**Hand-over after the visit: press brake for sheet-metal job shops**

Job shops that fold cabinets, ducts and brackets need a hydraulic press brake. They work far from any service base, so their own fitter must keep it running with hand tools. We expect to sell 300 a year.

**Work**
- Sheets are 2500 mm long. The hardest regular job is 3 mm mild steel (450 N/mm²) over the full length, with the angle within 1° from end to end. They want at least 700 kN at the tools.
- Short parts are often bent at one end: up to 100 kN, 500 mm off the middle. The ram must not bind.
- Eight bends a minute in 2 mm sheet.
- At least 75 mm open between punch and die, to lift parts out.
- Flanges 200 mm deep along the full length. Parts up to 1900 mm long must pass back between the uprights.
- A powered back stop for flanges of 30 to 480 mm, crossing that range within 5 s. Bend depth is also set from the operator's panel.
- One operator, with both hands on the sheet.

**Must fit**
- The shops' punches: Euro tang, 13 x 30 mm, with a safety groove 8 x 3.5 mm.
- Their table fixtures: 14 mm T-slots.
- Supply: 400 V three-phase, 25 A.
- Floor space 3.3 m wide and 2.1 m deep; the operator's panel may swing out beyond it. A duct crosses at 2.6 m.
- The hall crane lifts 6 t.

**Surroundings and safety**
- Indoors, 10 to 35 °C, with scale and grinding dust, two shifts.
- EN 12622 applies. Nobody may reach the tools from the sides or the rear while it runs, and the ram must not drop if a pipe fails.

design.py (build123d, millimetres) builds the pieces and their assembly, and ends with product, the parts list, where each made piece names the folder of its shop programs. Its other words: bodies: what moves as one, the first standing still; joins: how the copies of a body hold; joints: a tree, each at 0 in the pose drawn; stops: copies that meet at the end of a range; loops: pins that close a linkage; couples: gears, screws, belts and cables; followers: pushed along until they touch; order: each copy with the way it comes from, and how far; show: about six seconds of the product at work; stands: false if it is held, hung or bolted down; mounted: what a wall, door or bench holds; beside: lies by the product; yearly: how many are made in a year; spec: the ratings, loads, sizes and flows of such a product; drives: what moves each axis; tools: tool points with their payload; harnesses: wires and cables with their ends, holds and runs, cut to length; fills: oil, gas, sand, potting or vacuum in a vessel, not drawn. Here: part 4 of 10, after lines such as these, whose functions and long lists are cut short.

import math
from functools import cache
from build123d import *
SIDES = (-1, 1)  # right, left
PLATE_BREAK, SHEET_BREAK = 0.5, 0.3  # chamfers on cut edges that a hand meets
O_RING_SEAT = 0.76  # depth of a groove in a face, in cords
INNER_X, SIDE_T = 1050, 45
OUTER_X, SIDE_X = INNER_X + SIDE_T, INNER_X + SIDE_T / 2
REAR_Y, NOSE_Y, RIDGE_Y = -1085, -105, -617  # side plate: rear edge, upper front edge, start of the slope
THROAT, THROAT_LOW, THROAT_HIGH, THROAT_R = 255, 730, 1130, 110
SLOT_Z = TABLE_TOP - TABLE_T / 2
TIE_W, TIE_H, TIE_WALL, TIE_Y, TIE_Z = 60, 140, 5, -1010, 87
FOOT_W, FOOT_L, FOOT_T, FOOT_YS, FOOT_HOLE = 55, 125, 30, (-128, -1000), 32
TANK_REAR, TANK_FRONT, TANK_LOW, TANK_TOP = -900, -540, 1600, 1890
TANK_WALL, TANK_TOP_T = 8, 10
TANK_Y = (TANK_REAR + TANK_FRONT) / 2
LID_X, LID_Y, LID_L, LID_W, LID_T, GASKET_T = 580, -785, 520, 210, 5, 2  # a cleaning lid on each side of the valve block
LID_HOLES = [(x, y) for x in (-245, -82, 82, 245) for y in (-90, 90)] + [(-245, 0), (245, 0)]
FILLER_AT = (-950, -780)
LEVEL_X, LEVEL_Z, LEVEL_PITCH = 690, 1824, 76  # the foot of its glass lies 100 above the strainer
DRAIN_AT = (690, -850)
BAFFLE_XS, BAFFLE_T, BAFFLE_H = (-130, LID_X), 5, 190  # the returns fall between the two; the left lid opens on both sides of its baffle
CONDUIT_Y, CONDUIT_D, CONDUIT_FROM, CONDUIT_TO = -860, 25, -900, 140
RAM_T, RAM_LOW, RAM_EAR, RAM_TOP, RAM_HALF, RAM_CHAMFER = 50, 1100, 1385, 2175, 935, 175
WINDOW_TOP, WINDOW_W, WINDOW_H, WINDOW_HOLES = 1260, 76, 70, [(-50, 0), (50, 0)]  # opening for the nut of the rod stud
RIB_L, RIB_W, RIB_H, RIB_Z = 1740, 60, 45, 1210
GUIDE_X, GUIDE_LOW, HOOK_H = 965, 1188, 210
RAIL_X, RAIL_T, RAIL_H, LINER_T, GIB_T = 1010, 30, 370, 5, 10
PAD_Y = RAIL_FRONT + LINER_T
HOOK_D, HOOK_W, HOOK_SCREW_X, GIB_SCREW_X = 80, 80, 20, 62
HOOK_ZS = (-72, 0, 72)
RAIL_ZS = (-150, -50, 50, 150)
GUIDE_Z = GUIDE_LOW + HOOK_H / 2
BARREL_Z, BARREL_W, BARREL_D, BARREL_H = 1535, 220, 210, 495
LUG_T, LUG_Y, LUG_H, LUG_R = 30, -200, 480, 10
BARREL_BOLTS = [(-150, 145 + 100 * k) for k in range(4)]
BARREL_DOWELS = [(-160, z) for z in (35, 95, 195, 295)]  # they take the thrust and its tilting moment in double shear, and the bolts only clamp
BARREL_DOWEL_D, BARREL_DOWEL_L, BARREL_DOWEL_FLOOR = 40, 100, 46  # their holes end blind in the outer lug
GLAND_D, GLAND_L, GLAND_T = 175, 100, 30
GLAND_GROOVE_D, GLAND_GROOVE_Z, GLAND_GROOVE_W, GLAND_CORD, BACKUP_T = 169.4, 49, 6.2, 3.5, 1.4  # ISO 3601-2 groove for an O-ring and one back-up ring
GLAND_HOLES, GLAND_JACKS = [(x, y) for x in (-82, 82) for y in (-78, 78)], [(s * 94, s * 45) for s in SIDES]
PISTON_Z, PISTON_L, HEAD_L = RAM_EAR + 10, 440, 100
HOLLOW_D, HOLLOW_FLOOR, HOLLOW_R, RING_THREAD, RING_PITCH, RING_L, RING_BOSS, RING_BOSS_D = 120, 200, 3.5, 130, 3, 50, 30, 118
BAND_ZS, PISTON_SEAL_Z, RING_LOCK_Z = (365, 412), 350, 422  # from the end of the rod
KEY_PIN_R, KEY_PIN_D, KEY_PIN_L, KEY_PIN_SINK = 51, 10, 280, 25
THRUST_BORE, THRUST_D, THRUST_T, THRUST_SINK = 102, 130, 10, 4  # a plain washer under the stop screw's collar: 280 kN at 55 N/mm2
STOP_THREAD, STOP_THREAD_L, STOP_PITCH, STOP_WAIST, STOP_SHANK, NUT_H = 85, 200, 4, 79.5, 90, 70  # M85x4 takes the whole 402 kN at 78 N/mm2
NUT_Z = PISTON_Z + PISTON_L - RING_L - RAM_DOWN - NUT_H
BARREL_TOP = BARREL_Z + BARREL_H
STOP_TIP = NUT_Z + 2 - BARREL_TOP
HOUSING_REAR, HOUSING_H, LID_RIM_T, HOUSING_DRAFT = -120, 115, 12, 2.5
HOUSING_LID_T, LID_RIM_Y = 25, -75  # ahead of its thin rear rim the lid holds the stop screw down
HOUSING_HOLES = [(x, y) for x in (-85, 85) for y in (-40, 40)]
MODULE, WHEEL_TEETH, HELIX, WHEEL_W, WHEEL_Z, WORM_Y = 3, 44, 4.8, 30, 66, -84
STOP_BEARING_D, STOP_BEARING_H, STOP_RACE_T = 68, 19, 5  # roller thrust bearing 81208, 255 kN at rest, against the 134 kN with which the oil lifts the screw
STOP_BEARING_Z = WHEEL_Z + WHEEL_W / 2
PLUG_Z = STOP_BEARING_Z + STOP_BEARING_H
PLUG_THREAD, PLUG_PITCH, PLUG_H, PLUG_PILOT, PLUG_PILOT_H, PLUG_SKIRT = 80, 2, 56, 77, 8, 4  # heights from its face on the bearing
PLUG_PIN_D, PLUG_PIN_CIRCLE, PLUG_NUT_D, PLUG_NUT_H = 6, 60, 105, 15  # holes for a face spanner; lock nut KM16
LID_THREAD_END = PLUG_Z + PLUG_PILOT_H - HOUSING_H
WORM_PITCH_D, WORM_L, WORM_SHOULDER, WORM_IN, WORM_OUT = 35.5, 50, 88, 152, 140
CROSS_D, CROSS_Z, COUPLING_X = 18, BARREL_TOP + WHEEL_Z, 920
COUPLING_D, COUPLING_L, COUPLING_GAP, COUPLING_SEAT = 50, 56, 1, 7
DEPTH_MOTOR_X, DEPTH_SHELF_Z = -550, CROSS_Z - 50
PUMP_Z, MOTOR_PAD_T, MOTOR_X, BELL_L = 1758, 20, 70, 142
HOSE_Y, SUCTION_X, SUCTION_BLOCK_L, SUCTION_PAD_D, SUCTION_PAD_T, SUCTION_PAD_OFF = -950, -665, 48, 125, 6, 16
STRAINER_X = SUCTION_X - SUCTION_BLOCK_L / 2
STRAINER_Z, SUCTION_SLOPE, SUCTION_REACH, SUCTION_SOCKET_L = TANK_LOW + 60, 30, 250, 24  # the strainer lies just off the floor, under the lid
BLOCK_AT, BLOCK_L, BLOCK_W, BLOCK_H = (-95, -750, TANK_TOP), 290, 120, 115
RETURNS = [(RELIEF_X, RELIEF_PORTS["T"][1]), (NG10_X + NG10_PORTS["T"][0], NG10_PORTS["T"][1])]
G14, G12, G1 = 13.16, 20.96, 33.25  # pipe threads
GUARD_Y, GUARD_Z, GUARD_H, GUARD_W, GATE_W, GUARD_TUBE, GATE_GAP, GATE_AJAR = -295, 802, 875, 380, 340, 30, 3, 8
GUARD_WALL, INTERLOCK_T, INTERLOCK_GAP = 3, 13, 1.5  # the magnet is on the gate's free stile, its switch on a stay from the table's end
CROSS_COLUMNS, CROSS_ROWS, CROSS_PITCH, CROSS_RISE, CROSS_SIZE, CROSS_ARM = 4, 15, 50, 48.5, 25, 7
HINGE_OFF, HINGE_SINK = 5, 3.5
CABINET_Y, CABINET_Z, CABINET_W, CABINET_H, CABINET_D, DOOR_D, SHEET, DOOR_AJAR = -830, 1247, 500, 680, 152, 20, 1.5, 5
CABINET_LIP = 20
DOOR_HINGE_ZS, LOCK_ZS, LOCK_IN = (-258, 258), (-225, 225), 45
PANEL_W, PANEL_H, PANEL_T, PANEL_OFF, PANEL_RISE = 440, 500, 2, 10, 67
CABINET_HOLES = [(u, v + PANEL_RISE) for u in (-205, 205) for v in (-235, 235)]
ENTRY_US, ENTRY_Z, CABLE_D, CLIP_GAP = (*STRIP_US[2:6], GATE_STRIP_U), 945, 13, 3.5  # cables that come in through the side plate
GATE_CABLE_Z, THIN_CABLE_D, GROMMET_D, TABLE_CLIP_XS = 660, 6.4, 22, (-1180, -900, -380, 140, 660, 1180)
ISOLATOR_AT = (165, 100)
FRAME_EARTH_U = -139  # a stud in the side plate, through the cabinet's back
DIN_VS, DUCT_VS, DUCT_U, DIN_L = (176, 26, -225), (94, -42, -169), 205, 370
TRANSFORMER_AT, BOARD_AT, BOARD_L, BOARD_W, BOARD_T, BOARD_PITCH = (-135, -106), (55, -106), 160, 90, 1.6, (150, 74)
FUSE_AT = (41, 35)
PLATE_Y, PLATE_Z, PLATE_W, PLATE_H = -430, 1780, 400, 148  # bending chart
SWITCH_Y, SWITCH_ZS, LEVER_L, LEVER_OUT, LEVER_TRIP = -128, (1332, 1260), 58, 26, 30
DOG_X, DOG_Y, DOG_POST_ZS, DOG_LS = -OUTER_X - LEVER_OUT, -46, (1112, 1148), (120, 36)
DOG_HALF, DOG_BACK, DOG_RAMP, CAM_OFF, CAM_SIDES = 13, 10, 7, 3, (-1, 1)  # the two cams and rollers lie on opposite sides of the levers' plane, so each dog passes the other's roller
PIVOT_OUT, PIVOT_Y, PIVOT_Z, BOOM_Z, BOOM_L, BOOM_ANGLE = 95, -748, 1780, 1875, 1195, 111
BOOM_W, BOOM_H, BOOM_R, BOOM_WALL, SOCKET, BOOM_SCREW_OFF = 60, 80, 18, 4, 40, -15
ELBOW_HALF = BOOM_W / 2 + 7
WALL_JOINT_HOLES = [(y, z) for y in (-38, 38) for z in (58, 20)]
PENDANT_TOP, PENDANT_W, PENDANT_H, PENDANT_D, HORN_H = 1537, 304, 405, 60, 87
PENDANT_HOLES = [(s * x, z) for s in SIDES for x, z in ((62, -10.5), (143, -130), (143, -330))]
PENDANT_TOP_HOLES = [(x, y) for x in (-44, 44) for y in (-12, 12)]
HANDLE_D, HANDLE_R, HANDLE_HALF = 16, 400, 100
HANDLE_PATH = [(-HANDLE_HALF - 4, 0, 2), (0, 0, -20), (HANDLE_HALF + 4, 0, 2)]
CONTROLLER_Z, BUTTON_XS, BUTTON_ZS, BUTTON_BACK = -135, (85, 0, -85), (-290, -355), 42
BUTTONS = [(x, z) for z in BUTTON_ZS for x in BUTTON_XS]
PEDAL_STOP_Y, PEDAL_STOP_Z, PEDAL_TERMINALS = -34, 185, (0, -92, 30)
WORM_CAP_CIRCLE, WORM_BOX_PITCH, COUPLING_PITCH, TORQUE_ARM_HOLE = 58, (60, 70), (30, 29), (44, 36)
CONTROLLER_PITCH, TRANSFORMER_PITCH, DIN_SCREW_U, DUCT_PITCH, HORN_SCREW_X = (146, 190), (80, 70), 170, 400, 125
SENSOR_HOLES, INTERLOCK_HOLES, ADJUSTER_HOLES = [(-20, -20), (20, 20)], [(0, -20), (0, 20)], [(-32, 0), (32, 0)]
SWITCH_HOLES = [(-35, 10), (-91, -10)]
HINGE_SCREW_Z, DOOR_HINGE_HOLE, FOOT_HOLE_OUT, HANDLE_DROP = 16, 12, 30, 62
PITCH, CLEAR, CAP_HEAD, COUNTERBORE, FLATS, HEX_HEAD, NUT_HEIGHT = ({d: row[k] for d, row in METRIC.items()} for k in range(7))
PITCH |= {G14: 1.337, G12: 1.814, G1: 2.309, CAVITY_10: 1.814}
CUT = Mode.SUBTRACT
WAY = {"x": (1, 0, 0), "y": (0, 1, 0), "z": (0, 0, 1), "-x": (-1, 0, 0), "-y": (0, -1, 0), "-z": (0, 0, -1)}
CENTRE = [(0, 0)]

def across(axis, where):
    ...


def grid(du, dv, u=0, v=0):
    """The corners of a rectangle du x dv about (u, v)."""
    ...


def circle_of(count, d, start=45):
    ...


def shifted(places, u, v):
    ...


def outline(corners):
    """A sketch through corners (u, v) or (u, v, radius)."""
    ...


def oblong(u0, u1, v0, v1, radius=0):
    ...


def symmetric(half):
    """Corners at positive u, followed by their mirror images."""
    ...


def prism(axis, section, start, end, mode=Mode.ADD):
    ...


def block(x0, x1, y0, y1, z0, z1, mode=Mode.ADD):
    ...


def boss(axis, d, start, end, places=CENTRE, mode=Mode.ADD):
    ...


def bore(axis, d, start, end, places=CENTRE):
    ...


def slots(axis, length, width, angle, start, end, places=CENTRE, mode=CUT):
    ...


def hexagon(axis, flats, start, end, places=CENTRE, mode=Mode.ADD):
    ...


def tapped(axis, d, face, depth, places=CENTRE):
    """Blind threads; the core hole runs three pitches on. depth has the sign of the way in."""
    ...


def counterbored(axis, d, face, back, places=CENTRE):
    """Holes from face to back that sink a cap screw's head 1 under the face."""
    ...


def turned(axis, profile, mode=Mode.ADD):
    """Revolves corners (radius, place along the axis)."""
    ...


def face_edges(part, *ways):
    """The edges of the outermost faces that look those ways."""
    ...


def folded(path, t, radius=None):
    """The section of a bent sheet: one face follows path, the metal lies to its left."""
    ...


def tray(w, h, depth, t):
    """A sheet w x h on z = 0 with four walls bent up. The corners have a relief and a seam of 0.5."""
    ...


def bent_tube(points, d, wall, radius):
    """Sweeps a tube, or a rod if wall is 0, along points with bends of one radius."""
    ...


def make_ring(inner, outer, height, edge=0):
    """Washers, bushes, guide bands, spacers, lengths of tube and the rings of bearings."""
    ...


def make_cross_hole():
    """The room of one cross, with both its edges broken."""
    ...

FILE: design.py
def make_guard_sheet(width):
    """It fills a frame of that width."""
    hole = make_cross_hole()
    with BuildPart() as sheet:
        block(GUARD_TUBE - width / 2, width / 2 - GUARD_TUBE, -SHEET, 0, GUARD_TUBE - GUARD_H / 2, GUARD_H / 2 - GUARD_TUBE)
        with Locations(Plane.XZ), GridLocations(CROSS_PITCH, CROSS_RISE, CROSS_COLUMNS, CROSS_ROWS):
            add(hole, mode=CUT)
    return sheet.part


def make_hinge_leaf(moving, width, height, hole):
    """A butt hinge about z, lying on the plane y = HINGE_OFF: the fixed leaf toward +x, the moving one toward -x."""
    s, third = -1 if moving else 1, height / 6
    with BuildPart() as leaf:
        prism("y", oblong(s * 5.2, s * width, -height / 2, height / 2, 2), 0, HINGE_OFF)
        for low, high in [(0.1 - third, third - 0.1)] if moving else [(-height / 2, -third), (third, height / 2)]:
            boss("z", 9.6, low, high)
            block(0, s * 8, 0, 4, low, high)
        boss("z", 4.1 if moving else 4, -third, third, mode=CUT if moving else Mode.ADD)
        for d, depth in ((4.5, HINGE_OFF), (8.5, HINGE_SINK)):
            bore("y", d, 0, depth, [(s * hole, z) for z in (-HINGE_SCREW_Z, HINGE_SCREW_Z)])
    return leaf.part


def make_interlock_half():
    """Either half of a coded magnetic switch, lying on z = 0."""
    with BuildPart() as half:
        prism("z", oblong(-11, 11, -28, 28, 2), 0, INTERLOCK_T)
        bore("z", 4.5, 0, INTERLOCK_T, INTERLOCK_HOLES)
        bore("z", 9, 5, INTERLOCK_T, INTERLOCK_HOLES)
    return half.part


def make_limit_switch():
    """On the side plate at x = 0, the lever's shaft on the x axis."""
    with BuildPart() as switch:
        prism("x", oblong(-98, -28, -14, 14, 3), -25, 0)
        prism("x", oblong(-28, 11, -11, 11, 3), -24, 0)
        prism("x", oblong(-82, -44, -9, 9, 2), -27, -25)
        boss("y", 18, -116, -98, [(-13, 0)])
        bore("x", 6.1, -24, -8)
        bore("x", CLEAR[4], -25, 0, SWITCH_HOLES)
    return switch.part


def make_switch_lever(side):
    """Its roller is fitted on the outer (-1) or the inner (1) side."""
    with BuildPart() as lever:
        boss("x", 6, -LEVER_OUT, -9)
        slots("x", LEVER_L + 12, 12, 0, -LEVER_OUT - 1.25, 1.25 - LEVER_OUT, [(LEVER_L / 2, 0)], Mode.ADD)
        boss("x", 14, -LEVER_OUT - 7, -LEVER_OUT)
        boss("x", 6, -LEVER_OUT, side * CAM_OFF - LEVER_OUT, [(LEVER_L, 0)])
        boss("x", 18, side * CAM_OFF - LEVER_OUT, side * (CAM_OFF + 8) - LEVER_OUT, [(LEVER_L, 0)])
    return lever.part


def make_dog_rod():
    with BuildPart() as rod:
        boss("z", 13.95, 0, 296)
    return rod.part

def make_dog_post():
    """On the back of the ram at y = 0."""
    rod = DOG_Y + RAM_T / 2
    with BuildPart() as post:
        block(-32, 12, rod - 15, 0, -10, 10)
        counterbored("y", 8, rod - 15, 0, [(-20, 0)])
        bore("z", 14, -10, 10, [(0, rod)])
        bore("y", 6, rod - 15, rod)
    return post.part


def make_switch_dog(length, side):
    """The flat of its cam holds a switch's roller at the tripping angle."""
    face, end = SWITCH_Y + LEVER_L * math.cos(math.radians(LEVER_TRIP)) + 9 - DOG_Y, length / 2
    with BuildPart() as dog:
        block(-DOG_HALF, DOG_HALF, -DOG_HALF, DOG_BACK, -end, end)
        prism("x", [(-DOG_HALF, -end), (-DOG_HALF, end), (face, end - DOG_RAMP), (face, DOG_RAMP - end)], side * CAM_OFF, side * DOG_HALF)
        bore("z", 14, -end, end)
        bore("x", 6, -DOG_HALF, 0)
    return dog.part


def make_beam_sensor(depth):
    with BuildPart() as sensor:
        prism("z", oblong(-26, 26, -26, 26, 3), 0, depth)
        bore("z", 30, depth - 1, depth)
        bore("z", CLEAR[4], 0, depth, SENSOR_HOLES)
        bore("z", 8, 5, depth, SENSOR_HOLES)
    return sensor.part


def make_chart_plate():
    with BuildPart() as plate:
        prism("x", oblong(-PLATE_W / 2, PLATE_W / 2, -PLATE_H / 2, PLATE_H / 2, 2), -1, 0)
        chamfer(face_edges(plate, "-x"), SHEET_BREAK)
        bore("x", CLEAR[3], -1, 0, grid(PLATE_W - 14, PLATE_H - 14))
    return plate.part


def make_warning_plate():
    with BuildPart() as plate:
        prism("z", oblong(-85, 85, -57.5, 57.5, 5), 0, 0.5)
    return plate.part


# ---------------------------------------------------------------- cabinet: x to the rear, y up, z out from the side plate

def make_cabinet(dressed=True):
    """Back and both sides in one; roof and floor are welded in."""
    w, h = CABINET_W / 2, CABINET_H / 2
    with BuildPart() as cabinet:
        prism("y", folded([(CABINET_LIP - w, CABINET_D), (-w, CABINET_D), (-w, 0), (w, 0), (w, CABINET_D), (w - CABINET_LIP, CABINET_D)], SHEET), -h, h)
        if dressed:
            ends = [e for e in face_edges(cabinet, "y", "-y") if e.length > SHEET + 0.1]
            chamfer([e for e in ends if min(w - abs(e.center().X), e.center().Z, CABINET_D - e.center().Z) < SHEET - 0.1], SHEET_BREAK)  # the inner edges are welded
        bore("z", CLEAR[8], 0, SHEET, CABINET_HOLES)
        bore("z", 30, 0, SHEET, [(u, ENTRY_Z - CABINET_Z) for u in (FRAME_EARTH_U, *ENTRY_US)])
        bore("x", 22.5, -w, SHEET - w, [ISOLATOR_AT])  # 22 hole
        bore("x", 3.3, w - SHEET, w, [(z + s * HINGE_SCREW_Z, CABINET_D - DOOR_HINGE_HOLE) for z in DOOR_HINGE_ZS for s in SIDES])
    return cabinet.part


def make_cabinet_end(side, glands):
    """The roof (1) or the floor (-1), with its lip; its outer face lies in y = 0."""
    w, between = CABINET_W / 2 - SHEET, CABINET_W / 2 - CABINET_LIP - 0.5
    with BuildPart() as end:
        prism("y", oblong(-w, w, SHEET, CABINET_D - SHEET, 2), -side * SHEET, 0)
        block(-between - 2, between + 2, -5, 5, CABINET_D - 6, CABINET_D, CUT)
        prism("x", folded([(0, CABINET_D - 10), (0, CABINET_D), (-side * CABINET_LIP, CABINET_D)][::side], SHEET), -between, between)
        bore("y", 25.5, -SHEET, SHEET, glands)
    return end.part


def make_cabinet_door(dressed=True):
    """Its face lies in z = 0, its hinged edge at -x."""
    w = CABINET_W / 2
    with BuildPart() as door:
        tray(CABINET_W, CABINET_H, DOOR_D, SHEET)
        if dressed:
            chamfer(face_edges(door, "z"), SHEET_BREAK)
        bore("z", 22.5, 0, SHEET, [(w - LOCK_IN, z) for z in LOCK_ZS])
        bore("x", 3.3, -w, SHEET - w, [(z + s * HINGE_SCREW_Z, DOOR_D - DOOR_HINGE_HOLE) for z in DOOR_HINGE_ZS for s in SIDES])
    return door.part


def make_door_seal():
    """The strip is 25 high; it is drawn as the shut door squeezes it, by 26%"""
    w, h = CABINET_W / 2, CABINET_H / 2
    with BuildPart() as seal:
        prism("z", oblong(9 - w, w - 9, 9 - h, h - 9, 6), SHEET, DOOR_D)
        prism("z", oblong(19 - w, w - 19, 19 - h, h - 19, 2), SHEET, DOOR_D, CUT)
    return seal.part


def make_lock_body():
    """A quarter-turn lock through a sheet whose face is z = 0."""
    with BuildPart() as lock:
        turned("z", [(5, -DOOR_D - SHEET), (11, -DOOR_D - SHEET), (11, 0), (15, 0), (15, 2), (12, 5), (8, 5), (8, -6), (5, -6)])
    return lock.part


def make_lock_cam():
    behind = -DOOR_D - SHEET - 0.1
    with BuildPart() as cam:
        turned("z", [(0, behind), (4.95, behind), (4.95, -5.9), (7.8, -5.9), (7.8, -3), (0, -3)])
        prism("z", circle_of(3, 11, 90), -3, 4)
        slots("z", 50, 18, 0, behind - 3, behind, [(16, 0)], Mode.ADD)
    return cam.part


def make_thin_nut(thread, flats, height=5):
    with BuildPart() as nut:
        hexagon("z", flats, 0, height)
        bore("z", thread, 0, height)
    return nut.part


def make_grommet():
    """A push-in sleeve for thick plate; its rim lies on z = 0."""
    r = GROMMET_D / 2
    with BuildPart() as grommet:
        turned("z", [(r - 2, -12), (r - 0.5, -12), (r + 0.1, -10), (r + 0.1, 0), (r + 4, 0), (r + 4, 3, 2), (r - 2, 3, 2)])
    return grommet.part


def make_cable_gland(grip):
    with BuildPart() as gland:
        turned("z", [(0, -9), (12.5, -9), (12.5, 12), (14, 12), (14, 32, 5), (0, 32)])
        hexagon("z", 30, 0, 6)
        hexagon("z", 30, 12, 23)
        bore("z", grip, -9, 32)
    return gland.part


def make_cable_clip(d):
    """A soft strap, tacked on at z = 0 and bent round the cable, which runs along x."""
    with BuildPart() as clip:
        block(-6, 6, -d - 5, d + 5, 0, 2.5)
        boss("x", d + 3, -6, 6, [(0, CLIP_GAP + d / 2)])
        bore("x", d, -6, 6, [(0, CLIP_GAP + d / 2)])
    return clip.part


def make_mounting_panel():
    with BuildPart() as panel:
        prism("z", oblong(-PANEL_W / 2, PANEL_W / 2, -PANEL_H / 2, PANEL_H / 2, 4), -PANEL_T, 0)
        bore("z", CLEAR[8], -PANEL_T, 0, shifted(CABINET_HOLES, 0, -PANEL_RISE))
        bore("z", 4, -PANEL_T, 0, [(s * DIN_SCREW_U, v) for v in DIN_VS + DUCT_VS for s in SIDES] + grid(2 * DUCT_U, DUCT_PITCH) + grid(*TRANSFORMER_PITCH, *TRANSFORMER_AT))
        bore("z", 3, -PANEL_T, 0, grid(*BOARD_PITCH, *BOARD_AT))
    return panel.part


def make_panel_spacer():
    return make_ring(CLEAR[8], 20, PANEL_OFF)


def make_din_rail():
    with BuildPart() as rail:
        prism("x", symmetric([(13.5, 0), (13.5, 6.5), (17.5, 6.5), (17.5, 7.5), (12.5, 7.5), (12.5, 1)]), -DIN_L / 2, DIN_L / 2)  # DIN rail 35 x 7.5
        bore("z", CLEAR[4], 0, 1, [(s * DIN_SCREW_U, 0) for s in SIDES])
    return rail.part


def make_wire_duct(length, pitch, branches=()):
    """Its walls are cut away where other ducts branch off."""
    with BuildPart() as duct:
        prism("x", symmetric([(12.5, 0), (12.5, 40), (11, 40), (11, 1)]), -length / 2, length / 2)
        slots("y", 50, 6, 90, -13, 13, [(x, 35) for x in range(20 - length // 2, length // 2 - 10, 25)])
        for x in branches:
            block(x - 22, x + 22, -13, 13, 2, 40, CUT)
        bore("z", CLEAR[4], 0, 1, [(-pitch / 2, 0), (pitch / 2, 0)])
    return duct.part


GEAR_SIZES = {"Motor breaker": (45, 90, 85, 3), "Drive breaker": (54, 84, 76, 3), "Control breaker": (36, 84, 76, 2), "Power supply": (40, 120, 115, 4), "Gauge inverter": (68, 128, 125, 7),
              "Contactor": (45, 78, 92, 4), "Depth breaker": (45, 90, 85, 3), "Control fuse": (16, 72, 64, 2), "Safety relay": (45, 100, 115, 6)}  # width, height, depth, poles


@cache
def make_rail_device(width, height, depth, poles):
    """Switchgear clipped on a DIN rail whose foot is z = 0, with a row of terminal screws above and below."""
    with BuildPart() as device:
        prism("x", symmetric([(17.5, 7.5), (17.5, 6.5), (16.9, 6.5), (18, 4), (height / 2, 4), (height / 2, 0.75 * depth), (height / 4, 0.75 * depth), (height / 4, depth)]), -width / 2, width / 2)
        bore("z", min(6, width - 2), 0.75 * depth - 5, depth, [((k + 0.5) * width / poles - width / 2, s * 0.38 * height) for k in range(poles) for s in SIDES])
    return device.part


def make_transformer():
    with BuildPart() as transformer:
        block(-48, 48, -42, 42, 0, 2)
        block(-48, 48, -22, 22, 2, 82)
        prism("z", oblong(-31, 31, -40, 40, 10), 18, 66)
        block(-36, 36, -10, 10, 82, 98)
        bore("z", CLEAR[4], 0, 2, grid(*TRANSFORMER_PITCH))
    return transformer.part


def make_relay_board():
    with BuildPart() as board:
        block(-BOARD_L / 2, BOARD_L / 2, -BOARD_W / 2, BOARD_W / 2, 0, BOARD_T)
        bore("z", 3.2, 0, BOARD_T, grid(*BOARD_PITCH))
        bore("z", 2.7, 0, BOARD_T, [FUSE_AT])
    return board.part


def make_board_pillar():
    with BuildPart() as pillar:
        hexagon("z", 5.5, 0, 10)
        boss("z", 3, -6, 0)
        bore("z", 3, 3, 10)
    return pillar.part


def make_earth_stud():
    with BuildPart() as stud:
        turned("z", [(0, 0), (6.5, 0), (6.5, 1), (3, 1), (3, 15.4), (2.4, 16), (0, 16)])
    return stud.part


def make_isolator():
    """Behind a sheet whose inner face is z = 0, its threaded neck through the 22 hole."""
    with BuildPart() as switch:
        prism("z", oblong(-32, 32, -30, 30, 4), -62, 0)
        boss("z", 22, 0, 12)
    return switch.part


def make_isolator_handle():
    """The plate that is screwed onto the switch's neck."""
    with BuildPart() as handle:
        prism("z", oblong(-32, 32, -32, 32, 5), 0, 6)
        boss("z", 54, 6, 18)
        bore("z", 22, 0, 12)
        bore("z", 12.1, 0, 18)
    return handle.part


def make_isolator_knob():
    with BuildPart() as knob:
        turned("z", [(0, 10.6), (9, 10.6), (9, 11.9), (6, 11.9), (6, 18.1), (0, 18.1)])
        slots("z", 60, 14, 90, 18.1, 34, mode=Mode.ADD)
        bore("x", 8, -7, 7, [(20, 26)])  # for a padlock
    return knob.part


# ---------------------------------------------------------------- pendant and pedal

def boom_section(grow=0):
    return oblong(-BOOM_W / 2 - grow, BOOM_W / 2 + grow, -BOOM_H / 2 - grow, BOOM_H / 2 + grow, BOOM_R + grow)


def swivel_track(z, start, sweep_angle):
    """The arc in which a swivel's stop pin runs, sunk 6 under z."""
    with BuildSketch() as track:
        SlotArc(Edge.make_circle(42, start_angle=0, end_angle=sweep_angle), 8, rotation=start)
    prism("z", track.sketch, z - 6, z, CUT)


def sunk_cheeks(corners, screws):
    """Sinks a panel into both cheeks of an elbow, and leaves a boss round each screw."""
    with BuildSketch() as panel:
        add(outline(corners))
        with Locations(*screws):
            Circle(14, mode=CUT)
    for s in SIDES:
        prism("y", panel.sketch, s * (ELBOW_HALF - 1.5), s * ELBOW_HALF, CUT)
    bore("y", CLEAR[6], -ELBOW_HALF, ELBOW_HALF, screws)


def make_wall_joint():
    """Its origin is on the swivel's axis; the side plate lies toward +x."""
    with BuildPart() as joint:
        boss("z", 106, -98, 0)
        block(0, PIVOT_OUT, -52.5, 52.5, -98, 0)
        prism("y", [(-54, -16), (-54, -99), (25, -99)], -54, 54, CUT)
        slope = Plane((-14.5, 0, -57.5), x_dir=(0, 1, 0), z_dir=(-83, 0, -79))
        with BuildSketch(slope):
            Ellipse(45, 50)
        extrude(amount=1.5)  # the cover over the cable, and its two screws
        with Locations(slope.offset(2)), Locations((-37, 8), (37, 8)):
            Cylinder(3.5, 3)
        prism("x", oblong(-53, 53, -98, 77, 6), PIVOT_OUT - 12, PIVOT_OUT)
        for s in SIDES:
            prism("y", [(45, 0), (PIVOT_OUT - 12, 0), (PIVOT_OUT - 12, 38)], s * 47, s * 52.5)
        turned("z", [(0, 0), (60, 0), (60, 22), (57, 22), (57, 26), (60, 26), (60, 32), (0, 32)])
        bore("z", 60, 0, 32)
        bore("z", 44, -10, 0)
        prism("y", [(-30, -8), (75, -8), (75, -92), (26, -92), (-30, -33)], -36, 36, CUT)
        bore("z", 30, -98, -90, [(40, -18)])  # the cable's way out
        swivel_track(32, BOOM_ANGLE - 10, 160)
        bore("x", CLEAR[8], PIVOT_OUT - 12, PIVOT_OUT, WALL_JOINT_HOLES)
    return joint.part


def make_swivel_elbow():
    """It turns on the wall joint and holds the boom, which leaves along +x."""
    level, mouth = BOOM_Z - PIVOT_Z, 88
    with BuildPart() as elbow:
        prism("y", [(-44, 44), (44, 44), (mouth, level - 47), (mouth, level + 47), (-44, level + 47, 92)], -ELBOW_HALF, ELBOW_HALF)
        fillet([e for e in elbow.edges() if abs(e.center().Y) > BOOM_W / 2 and (e.center().Z > level + 5 or e.center().X < -40)], 16)
        turned("z", [(0, 2), (29.95, 2), (29.95, 32), (58, 32), (58, 44), (50, 54), (0, 54)])
        boss("z", 8, 27, 32, [(42, 0)])
        prism("x", Pos(0, level) * boom_section(0.1), mouth - SOCKET, mouth, CUT)
        bore("z", 44, 2, level)
        bore("x", 42, -5, mouth, [(0, level - 5)])
        sunk_cheeks([(-22, 58), (mouth - 8, 58), (mouth - 8, level + 25), (-22, level + 25, 61)], [(mouth - SOCKET / 2, level + BOOM_SCREW_OFF)])
    return elbow.part


def make_boom_tube(length):
    """Along x from 0; its screws take hold in two ribs inside."""
    inner = BOOM_W / 2 - BOOM_WALL
    with BuildPart() as tube:
        prism("x", boom_section(), 0, length)
        prism("x", boom_section(-BOOM_WALL), 0, length, CUT)
        for s in SIDES:
            prism("x", [(s * y, BOOM_SCREW_OFF + z) for y, z in ((inner + 1, -11), (inner - 4, -6), (inner - 4, 6), (inner + 1, 11))], 0, length)
        bore("y", 6, -BOOM_W / 2, BOOM_W / 2, [(x, BOOM_SCREW_OFF) for x in (SOCKET / 2, length - SOCKET / 2)])
    return tube.part


def make_boom_elbow():
    """Its origin is where the axes of boom and drop tube cross."""
    with BuildPart() as elbow:
        prism("y", [(47, -82), (47, 47, 105), (-82, 47), (-82, -50), (-50, -82)], -ELBOW_HALF, ELBOW_HALF)
        fillet([e for e in elbow.edges() if abs(e.center().Y) > BOOM_W / 2 and max(e.center().X, e.center().Z) > 5], 16)
        prism("x", boom_section(0.1), -82, SOCKET - 82, CUT)
        prism("z", Rot(0, 0, 90) * boom_section(0.1), -82, SOCKET - 82, CUT)
        prism("y", [(25, -45), (25, 25, 65), (-45, 25), (-45, -25), (-25, -45)], -22, 22, CUT)
        sunk_cheeks([(26, -74), (26, 26, 84), (-74, 26), (-74, -46), (-46, -74)], [(SOCKET / 2 - 82, BOOM_SCREW_OFF), (BOOM_SCREW_OFF, SOCKET / 2 - 82)])
        with BuildSketch(Plane((-66, 0, -66), x_dir=(0, 1, 0), z_dir=(-1, 0, -1))):
            Ellipse(34, 20)
        extrude(amount=10)  # the cover over the cable
    return elbow.part


def make_swivel_head():
    """The half of the pendant's swivel that takes the drop tube; z = 0 is the top of the pendant."""
    with BuildPart() as head:
        turned("z", [(22, 4), (34, 4), (34, 10), (29.95, 10), (29.95, 24), (55, 24), (55, 42), (53, 44), (53, 62), (48, 74), (22, 74)])
        boss("z", 8, 19, 24, [(42, 0)])
        with Locations((0, 0, 33)), PolarLocations(55, 20):
            Box(4, 4, 18, mode=CUT)  # grip on the friction ring
        boss("y", 40, -ELBOW_HALF, ELBOW_HALF, [(0, 68)])  # an ear on each side of the tube
        prism("z", Rot(0, 0, 90) * boom_section(0.1), 74 - SOCKET, 90, CUT)
        bore("y", CLEAR[6], -55, 55, [(BOOM_SCREW_OFF, 74 - SOCKET / 2)])
        for s in SIDES:
            bore("y", 13, s * ELBOW_HALF, s * 55, [(BOOM_SCREW_OFF, 74 - SOCKET / 2)])
    return head.part


def make_swivel_foot():
    with BuildPart() as foot:
        turned("z", [(22, 0), (55, 0), (55, 22), (53, 23.95), (30, 23.95), (30, 10.05), (34.1, 10.05), (34.1, 3.9), (22, 3.9)])
        swivel_track(24, BOOM_ANGLE - 150, 300)
        bore("z", 5, 0, 12, PENDANT_TOP_HOLES)
    return foot.part


def make_pendant_case(dressed=True):
    """A tray open toward the operator, its back in z = 0 and its top toward -y."""
    h = PENDANT_H / 2
    with BuildPart() as case:
        tray(PENDANT_W, PENDANT_H, PENDANT_D, 2)
        if dressed:
            seams = ShapeList(face_edges(case, "y", "-y")).filter_by(Axis.Z).group_by(SortBy.LENGTH)[-1]
            chamfer([*face_edges(case, "z"), *seams], SHEET_BREAK)
        prism("z", oblong(-120, 120, 30 - h, h - 30, 10), 0, 2, CUT)
        bore("z", CLEAR[4], 0, 2, [(x, -z - h) for x, z in PENDANT_HOLES])
        bore("y", 25.5, -h, 2 - h, [(0, PENDANT_D / 2)])  # M25 gland
        bore("y", CLEAR[5], -h, 2 - h, shifted(PENDANT_TOP_HOLES, 0, PENDANT_D / 2))
        bore("y", CLEAR[5], h - 2, h, [(s * HORN_SCREW_X, 20) for s in SIDES])
    return case.part


def make_pendant_form(under):
    """The shape of the pendant's back on a base, so far under its outer skin: 2 under, it is the forming tool."""
    depth, sides = 40, ((137, 102), (-137, -102), (-18, -24), (-395, -374))  # each side at the flange and at the crown
    sections = []
    for rise in (-under, depth - under):
        x1, x0, z1, z0 = (foot + (crown - foot) * rise / depth + math.copysign(under * math.hypot(depth, crown - foot) / depth, crown - foot) for foot, crown in sides)
        sections.append(across("y", -2 - rise) * oblong(x0, x1, z0, z1))
    with BuildPart() as form:
        loft(sections, ruled=True)
        fillet([e for e in form.edges() if e.center().Y < -10], 8 - under)
        block(-180, 180, under - 2, 20, -PENDANT_H - 30, 30)
        fillet([e for e in form.edges() if abs(e.center().Y - under + 2) < 0.01 and abs(e.center().X) < 170 and -PENDANT_H < e.center().Z < 0], 3 + under)
    return form.part


def make_pendant_back():
    """A formed cover; its flange lies on y = 0 and z = 0 is the top of the pendant."""
    with BuildPart() as back:
        add(make_pendant_form(0))
        prism("y", oblong(-149, 149, 4 - PENDANT_H, -4), -50, 10, Mode.INTERSECT)
        add(make_pendant_form(2), mode=CUT)
        bore("y", CLEAR[4], -2, 0, PENDANT_HOLES)
    return back.part


def make_pendant_panel():
    with BuildPart() as panel:
        prism("y", oblong(-149.5, 149.5, 2.5 - PENDANT_H, -2.5, 2), -3, 0)
        chamfer(face_edges(panel, "y", "-y"), SHEET_BREAK)
        prism("y", oblong(-66, 66, CONTROLLER_Z - 94, CONTROLLER_Z + 94, 1), -3, 0, CUT)
        bore("y", 22.5, -3, 0, BUTTONS)  # 22 hole
        bore("y", CLEAR[4], -3, 0, PENDANT_HOLES)
        bore("y", 4, -3, 0, grid(*CONTROLLER_PITCH, 0, CONTROLLER_Z))
    return panel.part


def make_pendant_pillar():
    with BuildPart() as pillar:
        hexagon("z", 7, 0, PENDANT_D - 5)
        bore("z", 4, 0, PENDANT_D - 5)
    return pillar.part


def make_pendant_horn():
    """The arch under the pendant that carries its handle."""
    with BuildPart() as horn:
        prism("y", symmetric([(PENDANT_W / 2, 0), (PENDANT_W / 2, -HORN_H, 4), (HANDLE_HALF, -HORN_H, 4), (HANDLE_HALF, -48, 12), (78, -16, 12)]), -15, 15)
        tapped("z", 5, 0, -12, [(s * HORN_SCREW_X, 0) for s in SIDES])
        for s in SIDES:
            counterbored("x", 6, s * PENDANT_W / 2, s * HANDLE_HALF, [(0, -HANDLE_DROP)])
    return horn.part


def make_pendant_handle():
    with BuildPart() as handle:
        bent_tube(HANDLE_PATH, HANDLE_D, 0, HANDLE_R)
        for s in SIDES:
            block(s * HANDLE_HALF, s * PENDANT_W, -HANDLE_D, HANDLE_D, -HANDLE_D, HANDLE_D, CUT)
            tapped("x", 6, s * HANDLE_HALF, -s * 13)
            chamfer(handle.faces().sort_by(Axis((0, 0, 0), (s, 0, 0)))[-1].outer_wire().edges(), 0.5)
    return handle.part


def make_controller():
    """Its bezel lies on the panel at y = 0."""
    with BuildPart() as unit:
        block(-65, 65, -50, 0, -93, 93)
        prism("y", oblong(-80, 80, -105, 105, 6), 0, 5)
        prism("y", oblong(-55, 55, 25, 85, 2), 4, 5, CUT)
        with Locations(across("y", 5) * Pos(0, -38)), GridLocations(24, 22, 5, 5):
            Box(18, 16, 2)
        bore("y", CLEAR[4], 0, 5, grid(*CONTROLLER_PITCH))
    return unit.part


@cache
def make_button(head, height):
    """A 22 device on a panel whose face is z = 0."""
    with BuildPart() as button:
        turned("z", [(0, -BUTTON_BACK), (10, -BUTTON_BACK), (10, -14), (11, -14), (11, 0), (14.5, 0), (14.5, 8), (10, 8), (10, height - 9), (head / 2, height - 9), (head / 2, height, 3), (0, height)])
    return button.part


def make_pedal_shroud():
    """Open toward +y, with the seat of a stop button on top. The button's wires go down a chamber at the back to the terminals."""
    with BuildPart() as shroud:
        prism("x", [(-115, 0), (95, 0), (120, 25), (120, 135), (-60, 135, 20), (-115, 70, 20)], -72, 72)
        prism("x", [(-70, 8), (95, 8), (112, 25), (125, 25), (125, 131), (0, 131), (0, 100), (-70, 55)], -68, 68, CUT)
        prism("x", [(-110, PEDAL_TERMINALS[2]), (-74, PEDAL_TERMINALS[2]), (-74, 57), (-4, 102), (-4, 131), (-57, 131), (-110, 68)], -30, 30, CUT)
        boss("z", 50, 131, PEDAL_STOP_Z, [(0, PEDAL_STOP_Y)])
        bore("z", 22, 131, PEDAL_STOP_Z, [(0, PEDAL_STOP_Y)])
        boss("x", 8, -68, 68, [(-55, 24)])
    return shroud.part


def make_pedal_treadle():
    with BuildPart() as treadle:
        prism("x", [(0, 0), (140, 0), (140, 6), (0, 6)], -45, 45)
        boss("x", 18, -67.8, 67.8)
        bore("x", 8.1, -68, 68)
    return treadle.part


# ---------------------------------------------------------------- parts list: what each piece is, where its copies stand and with what they move

PIECES, PLACES, COPIES, STOCK, BODIES = {}, {}, {}, {}, {"frame": []}
BLUE, GREY, DARK, BLACK_PAINT = "#1490d2 paint", "#cbcac0 paint", "#75747a paint", "#1c1c1e paint"
BLACK, BRIGHT, ZINC, PLASTIC, RUBBER = "blackened steel", "steel", "zinc steel", "black plastic", "black rubber"
S235, S355, C45, ALLOY, DC01 = "mild steel S235", "structural steel S355", "steel C45", "alloy steel 42CrMo4", "steel DC01"


def at(x, y, z, up="z", along=None):
    """A place whose z axis points the way up, and its x axis the way along."""
    return Location(Plane((x, y, z), x_dir=WAY[along or ("y" if "x" in up else "x")], z_dir=WAY[up]))


def outward(side):
    return "x" if side > 0 else "-x"


def on(frames, places):
    return [frame * place for frame in frames for place in places]


def pattern(up, level, places):
    """Places on a face that looks the way up."""
    return [at(*{"x": (level, u, v), "y": (u, level, v), "z": (u, v, level)}[up[-1]], up) for u, v in places]


def thread(male, d, pitch, start, end):
    return {"male": male, "d": d, "pitch": pitch, "from": [0, 0, start], "to": [0, 0, end]}


def taps(axis, d, start, end, places=CENTRE):
    return [{"male": False, "d": d, "pitch": PITCH[d], "from": list(a.position), "to": list(b.position)} for a, b in zip(pattern(axis, start, places), pattern(axis, end, places))]


def made(material, finish, **more):
    return {"material": material, "finish": finish, **more}


def bought(name, finish=BLACK, grams=None, material=None, **more):
    return {"bought": name, "finish": finish, **({"grams": grams} if grams else {}), **({"material": material} if material else {}), **more}


def copies(name, use, places, *bodies):
    """Copies of a piece for one use; they are shared evenly, in their order, among the bodies named."""
    stock = STOCK.setdefault(name, [])
    PLACES[use], COPIES[use] = places, [f"{name}-{len(stock) + k + 1}" for k in range(len(places))]
    stock.extend(places)
    for k, copy in enumerate(COPIES[use] if bodies else []):
        BODIES.setdefault(bodies[k * len(bodies) // len(places)], []).append(copy)


def piece(name, what, places, *bodies):
    """A line of the parts list, with the copies of its first use."""
    PIECES[name] = what if "bought" in what else {"folder": name.lower().replace(" ", "_"), **what}
    copies(name, name, places, *bodies)


def o_rings(name, inner, cord, faces):
    """O-rings in their grooves; the z axis of each face points into the groove, that of each copy out of it."""
    piece(name, bought(f"ORING {inner}x{cord}", RUBBER, material="rubber NBR"), on(faces, [at(0, 0, round(O_RING_SEAT * cord, 1) / 2, "-z")]))


def pair(body):
    return f"right {body}", f"left {body}"


# Frame and tank
FEET = [Pos(s * OUTER_X, y, FOOT_T / 2) * Rot(0, 0, 90 - 90 * s) * Rot(180 * ((s > 0) == (y == FOOT_YS[0])), 0, 0) for s in SIDES for y in FOOT_YS]
ANCHORS, LEVELLERS = ([(s * (OUTER_X + FOOT_HOLE_OUT), y + way * k * FOOT_HOLE) for s in SIDES for y, k in zip(FOOT_YS, (-1, 1))] for way in (1, -1))
BLOCK, LIDS = Pos(*BLOCK_AT), [Pos(s * LID_X, LID_Y, TANK_TOP) for s in SIDES]
piece("Right side plate", made(S355, BLUE), [Pos(-SIDE_X, 0, 0)])
piece("Left side plate", made(S355, BLUE), [Pos(SIDE_X, 0, 0)])
piece("Bed plate", made(S355, BLUE), [Pos(0, 0, 0)])
piece("Table", made(S355, BRIGHT), [Pos(0, 0, SLOT_Z)])
piece("Rear tie", made(S235, BLUE), [Pos(0, TIE_Y, TIE_Z)])
piece("Foot", made(S235, BLUE, threads=taps("z", 16, FOOT_T / 2, -FOOT_T / 2, [(FOOT_HOLE_OUT, -FOOT_HOLE)])), FEET)
piece("Anchor stud", bought("ROD M16x80"), pattern("z", 80, ANCHORS))  # the 250 that is grouted into the foundation is left off
piece("Anchor washer", bought("wide washer 17 x 44 x 3", ZINC, material="steel"), pattern("z", FOOT_T, ANCHORS))
piece("Anchor nut", bought("ISO4032 M16", ZINC), pattern("z", FOOT_T + 3, ANCHORS))
piece("Levelling screw", bought("square head screw DIN 479 M16x70", material="steel", threads=[thread(True, 16, 2, 0, -70)]), pattern("z", 70, LEVELLERS))
piece("Levelling nut", bought("ISO4032 M16"), pattern("z", FOOT_T, LEVELLERS))
piece("Tank trough", made(S235, BLUE), [Pos(0, TANK_Y, TANK_LOW)])
piece("Tank baffle", made(S235, BRIGHT), [Pos(x, TANK_Y, TANK_LOW + TANK_WALL) for x in BAFFLE_XS])
piece("Tank top", made(S235, BLUE), [Pos(0, TANK_Y, TANK_TOP)])
piece("Return pipe", made(S235, BRIGHT), on([BLOCK], pattern("-z", -TANK_TOP_T, RETURNS)))
piece("Lid gasket", made("rubber NBR", RUBBER), LIDS)
piece("Tank lid", made(S235, BLUE), on(LIDS, [Pos(0, 0, GASKET_T)]))
piece("Lid bolt", bought("ISO4017 M8x16", BLUE), on(LIDS, pattern("z", GASKET_T + LID_T, LID_HOLES)))
piece("Filler breather", bought("filler breather G1, 10 micron", "chrome", 250, threads=[thread(True, G1, PITCH[G1], 0, -10)]), [Pos(*FILLER_AT, TANK_TOP)])
piece("Level gauge", bought("oil level and temperature gauge, 76 centres", "aluminium", 150), [Pos(LEVEL_X, TANK_REAR, LEVEL_Z)])
piece("Level gauge bolt", bought("banjo bolt M10x25", ZINC, material="steel", threads=[thread(True, 10, 1.5, 0, -25)]),
      pattern("-y", TANK_REAR - 18, [(LEVEL_X, LEVEL_Z + s * LEVEL_PITCH / 2) for s in SIDES]))  # without its oil way and sealing washers
piece("Drain boss", made(S235, BLUE), [Pos(*DRAIN_AT, TANK_LOW - 16)])
piece("Drain valve", bought("ball valve G1/2", "brass", 220, threads=[thread(True, G12, PITCH[G12], 0, 14)]), [Pos(*DRAIN_AT, TANK_LOW - 16) * Rot(0, 0, -45)])
piece("Motor pad", made(S235, BLUE), [Pos(MOTOR_X, TANK_REAR, PUMP_Z)])
piece("Suction pad", made(S235, BLUE), [at(STRAINER_X, TANK_REAR, PUMP_Z, "-y")])
piece("Suction block", made(S235, BLUE), [Pos(SUCTION_X, HOSE_Y, PUMP_Z)])
piece("Suction pipe", made(S235, BRIGHT), [Pos(STRAINER_X, TANK_REAR, PUMP_Z)])
piece("Suction socket", bought("weld-on half socket G1", BRIGHT, material="steel", threads=taps("z", G1, SUCTION_SOCKET_L, 0)), [at(STRAINER_X + SUCTION_REACH, LID_Y, STRAINER_Z, "x")])
piece("Suction strainer", bought("suction strainer G1, 100 micron, 60 l/min", ZINC, 300, threads=[thread(True, G1, PITCH[G1], 0, -16)]), on(PLACES["Suction socket"], [Pos(0, 0, SUCTION_SOCKET_L)]))
piece("Motor conduit", made(S235, BLUE), [at(CONDUIT_FROM, CONDUIT_Y, TANK_LOW - CONDUIT_D / 2, "x")])
piece("Depth shelf", made(S235, BLUE), [Pos(DEPTH_MOTOR_X, TANK_FRONT, DEPTH_SHELF_Z)])
piece("Shelf rib", made(S235, BLUE), PLACES["Depth shelf"])

# Ram and guides
GUIDES = [Pos(s * GUIDE_X, PAD_Y, GUIDE_Z) * Rot(0, 90 - 90 * s, 0) for s in SIDES]
RAILS = [Pos(s * SIDE_X, NOSE_Y, THROAT_HIGH + RAIL_H / 2) * Rot(0, 90 - 90 * s, 0) for s in SIDES]
GIB_SCREWS = [(GIB_SCREW_X, z) for z in HOOK_ZS]
piece("Ram", made(S355, BLUE), [Pos(0, 0, RAM_LOW)], "ram")
piece("Window cover", made(DC01, BLUE), [Pos(s * SIDE_X, RAM_T / 2, WINDOW_TOP - WINDOW_H / 2) for s in SIDES], "ram")
piece("Window screw", bought("ISO7380 M5x10"), on(PLACES["Window cover"], pattern("y", SHEET, WINDOW_HOLES)), "ram")
piece("Ram rib", made(S235, BLUE), [Pos(0, -RAM_T / 2, RIB_Z)], "ram")
piece("Right guide pad", made(S235, BLUE), [Pos(-GUIDE_X, PAD_Y, GUIDE_Z)], "ram")
piece("Left guide pad", made(S235, BLUE), [Pos(GUIDE_X, PAD_Y, GUIDE_Z)], "ram")
piece("Guide hook", made(C45, "#9a9462 paint", threads=taps("y", 10, -HOOK_D, NOSE_Y - GIB_T - 1 - PAD_Y, GIB_SCREWS)), GUIDES, "ram")
piece("Hook screw", bought("ISO4762 M16x90"), on(GUIDES, pattern("-y", 17 - HOOK_D, [(HOOK_SCREW_X, z) for z in HOOK_ZS])), "ram")
piece("Face liner", made("PTFE slideway liner", "#2f5f55 plastic"), on(GUIDES, [Pos(RAIL_X + 42.5 - GUIDE_X, 0, 0)]), "ram")
piece("Edge liner", made("PTFE slideway liner", "#2f5f55 plastic"), on(GUIDES, [Pos(RAIL_X - LINER_T - GUIDE_X, -LINER_T - RAIL_T / 2, 0)]), "ram")
piece("Guide gib", made("bronze CuSn12", "bronze"), on(GUIDES, [Pos(GIB_SCREW_X, NOSE_Y - PAD_Y, 0)]), "ram")
piece("Gib screw", bought("ISO4026 M10x55"), on(GUIDES, pattern("-y", NOSE_Y - PAD_Y - GIB_T + 4 - 55, GIB_SCREWS)), "ram")
piece("Gib nut", bought("ISO4032 M10"), on(GUIDES, pattern("-y", -HOOK_D, GIB_SCREWS)), "ram")
piece("Guide rail", made(C45, BRIGHT), RAILS)
piece("Rail screw", bought("ISO4762 M12x35"), on(RAILS, pattern("y", RAIL_T - 13, [(0, z) for z in RAIL_ZS])))

# Cylinders
BARRELS, PISTONS, HEADS = ([Pos(s * SIDE_X, 0, z) for s in SIDES] for z in (BARREL_Z, PISTON_Z, BARREL_TOP))
SEAL, BAND = dict(finish="#2a62c8 plastic", material="rubber PU"), dict(finish="#6b4a2b plastic", material="PTFE")
piece("Right cylinder barrel", made(C45, BLUE), BARRELS[:1])
piece("Left cylinder barrel", made(C45, BLUE), BARRELS[1:])
piece("Barrel washer", bought("ISO7089 M20", BLUE), [p for s in SIDES for p in pattern(outward(s), s * (OUTER_X + LUG_T), shifted(BARREL_BOLTS, 0, BARREL_Z))])
piece("Barrel bolt", bought("ISO4017 M20x140", "#5f9cc4 paint"), on(PLACES["Barrel washer"], [Pos(0, 0, 3)]))
copies("Barrel washer", "Barrel nut washer", on(PLACES["Barrel washer"], [at(0, 0, -SIDE_T - 2 * LUG_T, "-z")]))
piece("Barrel nut", bought("ISO4032 M20", BLUE), on(PLACES["Barrel nut washer"], [Pos(0, 0, 3)]))
piece("Barrel dowel", bought("hardened pull dowel ISO 8735 40x100", BRIGHT, material="steel"),
      [p for s in SIDES for p in pattern(outward(-s), s * (SIDE_X + BARREL_DOWEL_FLOOR - 1), shifted(BARREL_DOWELS, 0, BARREL_Z))])
piece("Gland", made("ductile iron GJS-600", BLACK), BARRELS)
piece("Gland screw", bought("ISO4762 M16x40"), on(BARRELS, pattern("-z", 17 - GLAND_T, GLAND_HOLES)))
piece("Gland O-ring", bought("ORING 169x3.5", RUBBER, material="rubber NBR"), on(BARRELS, [Pos(0, 0, GLAND_GROOVE_Z + (BACKUP_T + GLAND_GROOVE_W) / 2)]))
piece("Gland back-up ring", bought("back-up ring ISO 3601-4, scarf-cut, 169.4 x 175 x 1.4", "white plastic", material="PTFE", flexible=True), on(BARRELS, [Pos(0, 0, GLAND_GROOVE_Z)]))
piece("Rod wiper", bought("wiper 145 x 153 x 7", **SEAL), on(BARRELS, [Pos(0, 0, -26)]))

piece("Rod seal", bought("rod lip seal 145 x 160 x 12", **SEAL), on(BARRELS, [Pos(0, 0, -12)]))
piece("Rod guide band", bought("guide tape 25 x 2.5, cut for a 145 rod", **BAND), on(BARRELS, [Pos(0, 0, 15), Pos(0, 0, 65)]))
piece("Shank seal", bought("rod lip seal 90 x 100 x 8", **SEAL), on(HEADS, [Pos(0, 0, -30)]))
piece("Piston", made(C45, "chrome", threads=[thread(False, RING_THREAD, RING_PITCH, PISTON_L, PISTON_L - RING_L), *taps("z", 24, 0, 45)]), PISTONS, "ram")
piece("Piston seal", bought("double-acting piston seal 160 x 145 x 10", **SEAL), on(PISTONS, [Pos(0, 0, PISTON_SEAL_Z)]), "ram")
piece("Piston guide band", bought("guide tape 20 x 2.5, cut for a 160 bore", **BAND), on(PISTONS, [Pos(0, 0, z) for z in BAND_ZS]), "ram")
piece("Stop ring", made(ALLOY, BRIGHT, threads=[thread(True, RING_THREAD, RING_PITCH, 0, RING_L)]), on(PISTONS, [Pos(0, 0, PISTON_L - RING_L)]), "ram")
piece("Ring lock screw", bought("ISO4026 M8x12"), on(PISTONS, [at(RING_THREAD / 2 + 12, 0, RING_LOCK_Z, "x")]), "ram")
piece("Key pin", made(ALLOY, BRIGHT), on(PISTONS, [Pos(0, KEY_PIN_R, HOLLOW_FLOOR - KEY_PIN_SINK)]), "ram")
piece("Rod seat", made(ALLOY, BLACK), [Pos(s * SIDE_X, 0, RAM_EAR) for s in SIDES], "ram")
piece("Rod stud", bought("ROD M24x210"), on(PISTONS, [Pos(0, 0, 40)]), "ram")
piece("Stud washer", bought("ISO7089 M24"), [at(s * SIDE_X, 0, WINDOW_TOP, "-z") for s in SIDES], "ram")
piece("Stud nut", bought("ISO7040 M24"), [at(s * SIDE_X, 0, WINDOW_TOP - 4, "-z") for s in SIDES], "ram")

# Depth stop
WORMS = [at(s * SIDE_X, WORM_Y, CROSS_Z, outward(-s)) for s in SIDES]
WORM_ENDS = on(HEADS, [at(0, WORM_Y, WHEEL_Z, outward(s)) for s in SIDES])
COUPLINGS = [Pos(s * COUPLING_X, WORM_Y, CROSS_Z) for s in SIDES]
DEPTH_DRIVE, COUNTER = Pos(DEPTH_MOTOR_X, WORM_Y, CROSS_Z), Pos(BARREL_W / 2 - SIDE_X, WORM_Y, CROSS_Z)
GEAR_MOTOR, DEPTH_ENCODER = "worm gearbox motor 040, 5:1, 0.37 kW 400 V 1400 rpm", "geared rotary limit switch with encoder 24 V, hollow shaft 18"
STOP_BEARING = "cylindrical roller thrust bearing 81208, 40 x 68 x 19"
piece("Stop nut", made(C45, BRIGHT, threads=[thread(False, STOP_THREAD, STOP_PITCH, 0, NUT_H)]), [Pos(s * SIDE_X, 0, NUT_Z) for s in SIDES], *pair("stop nut"))
piece("Stop screw", made(ALLOY, BRIGHT, threads=[thread(True, STOP_THREAD, STOP_PITCH, STOP_TIP, STOP_TIP + STOP_THREAD_L)]), HEADS, *pair("stop screw"))
piece("Thrust washer", made("bronze CuSn12", "bronze"), on(HEADS, [Pos(0, 0, -THRUST_SINK)]))
piece("Worm wheel", made("bronze CuSn12", "bronze"), on(HEADS, [Pos(0, 0, WHEEL_Z)]), *pair("stop screw"))
piece("Wheel key", bought("parallel key DIN 6885 A 12x8x25", BRIGHT, material="steel"), on(HEADS, [at(0, 15, WHEEL_Z, "y", "z")]), *pair("stop screw"))
piece("Worm housing", made("cast iron", BLUE), HEADS)
piece("Stop bearing", bought(STOP_BEARING, BRIGHT, 170), on(HEADS, [Pos(0, 0, STOP_BEARING_Z)]), *pair("stop screw"))
piece("Stop bearing race", bought(STOP_BEARING, BRIGHT, 80), on(HEADS, [Pos(0, 0, PLUG_Z - STOP_RACE_T)]))
piece("Housing lid", made(C45, BLACK, threads=[thread(False, PLUG_THREAD, PLUG_PITCH, HOUSING_LID_T, LID_THREAD_END)]), on(HEADS, [Pos(0, 0, HOUSING_H)]))
piece("Thrust plug", made(C45, BLACK, threads=[thread(True, PLUG_THREAD, PLUG_PITCH, PLUG_PILOT_H, PLUG_H)]), on(HEADS, [Pos(0, 0, PLUG_Z)]))
piece("Plug lock nut", bought("lock nut KM16, M80x2", material="steel", threads=[thread(False, PLUG_THREAD, PLUG_PITCH, 0, PLUG_NUT_H)]), on(PLACES["Housing lid"], [Pos(0, 0, HOUSING_LID_T)]))
piece("Lid bush", bought("wrapped bronze bush 40 x 44 x 30", "bronze", material="bronze"), on(PLACES["Thrust plug"], [Pos(0, 0, 1)]))
piece("Housing screw", bought("ISO4762 M16x160"), on(HEADS, pattern("z", HOUSING_H + HOUSING_LID_T, HOUSING_HOLES)))
piece("Worm", made(ALLOY, BRIGHT), WORMS, "cross shaft")
piece("Worm bearing inner", bought("BEARING 6204", BRIGHT), on(WORM_ENDS, [Pos(0, 0, WORM_SHOULDER)]), "cross shaft")
piece("Worm bearing outer", bought("BEARING 6204", BRIGHT), PLACES["Worm bearing inner"])
piece("Worm cap", made(C45, BLACK), on(WORM_ENDS, [Pos(0, 0, BARREL_W / 2)]))
piece("Worm seal", bought("shaft lip seal 18 x 30 x 7", RUBBER, material="rubber NBR"), on(PLACES["Worm cap"], [Pos(0, 0, -2)]))
piece("Worm cap screw", bought("ISO4762 M5x16"), on(PLACES["Worm cap"], pattern("z", 8, circle_of(4, WORM_CAP_CIRCLE))))
piece("Cross shaft", made(C45, BLUE), [Pos(0, WORM_Y, CROSS_Z)], "cross shaft")
piece("Coupling shell", made(C45, BLUE), COUPLINGS, "cross shaft")
piece("Coupling cap", made(C45, BLUE), on(COUPLINGS, [Rot(180, 0, 0)]), "cross shaft")
piece("Coupling screw", bought("ISO4762 M6x16"), on(COUPLINGS, pattern("-z", -COUPLING_SEAT, grid(*COUPLING_PITCH))), "cross shaft")
piece("Depth motor", bought(GEAR_MOTOR, "#b9bbbc paint", 8300, threads=taps("z", 6, -90, -76, grid(*WORM_BOX_PITCH[::-1], -75, 0))), [DEPTH_DRIVE * at(0, -75, 40, "z", "-y")])
piece("Depth motor output", bought(GEAR_MOTOR, BRIGHT, 300, threads=taps("y", 5, -15, -9, [(45, 0)])), [DEPTH_DRIVE], "cross shaft")
piece("Output set screw", bought("ISO4026 M5x6"), [DEPTH_DRIVE * at(45, -15, 0, "-y")], "cross shaft")
piece("Cross shaft key", bought("parallel key DIN 6885 A 6x6x50", BRIGHT, material="steel"), [DEPTH_DRIVE * Pos(0, 0, 5.5)], "cross shaft")
piece("Depth motor screw", bought("ISO4762 M6x20"), pattern("-z", DEPTH_SHELF_Z - 10, grid(*WORM_BOX_PITCH, DEPTH_MOTOR_X, WORM_Y)))
piece("Depth encoder", bought(DEPTH_ENCODER, "#8a8a8a paint", 600), [COUNTER])
piece("Depth encoder hub", bought(DEPTH_ENCODER, BRIGHT, 100, threads=taps("x", 5, -14, -CROSS_D / 2, [(0, 49)])), [COUNTER * at(82, 0, 0, "x")], "cross shaft")
piece("Hub set screw", bought("ISO4026 M5x5"), on(PLACES["Depth encoder hub"], [at(-14, 0, 49, "-x")]), "cross shaft")
copies("Case screw", "Torque arm screw", [COUNTER * at(3, *TORQUE_ARM_HOLE, "x")])
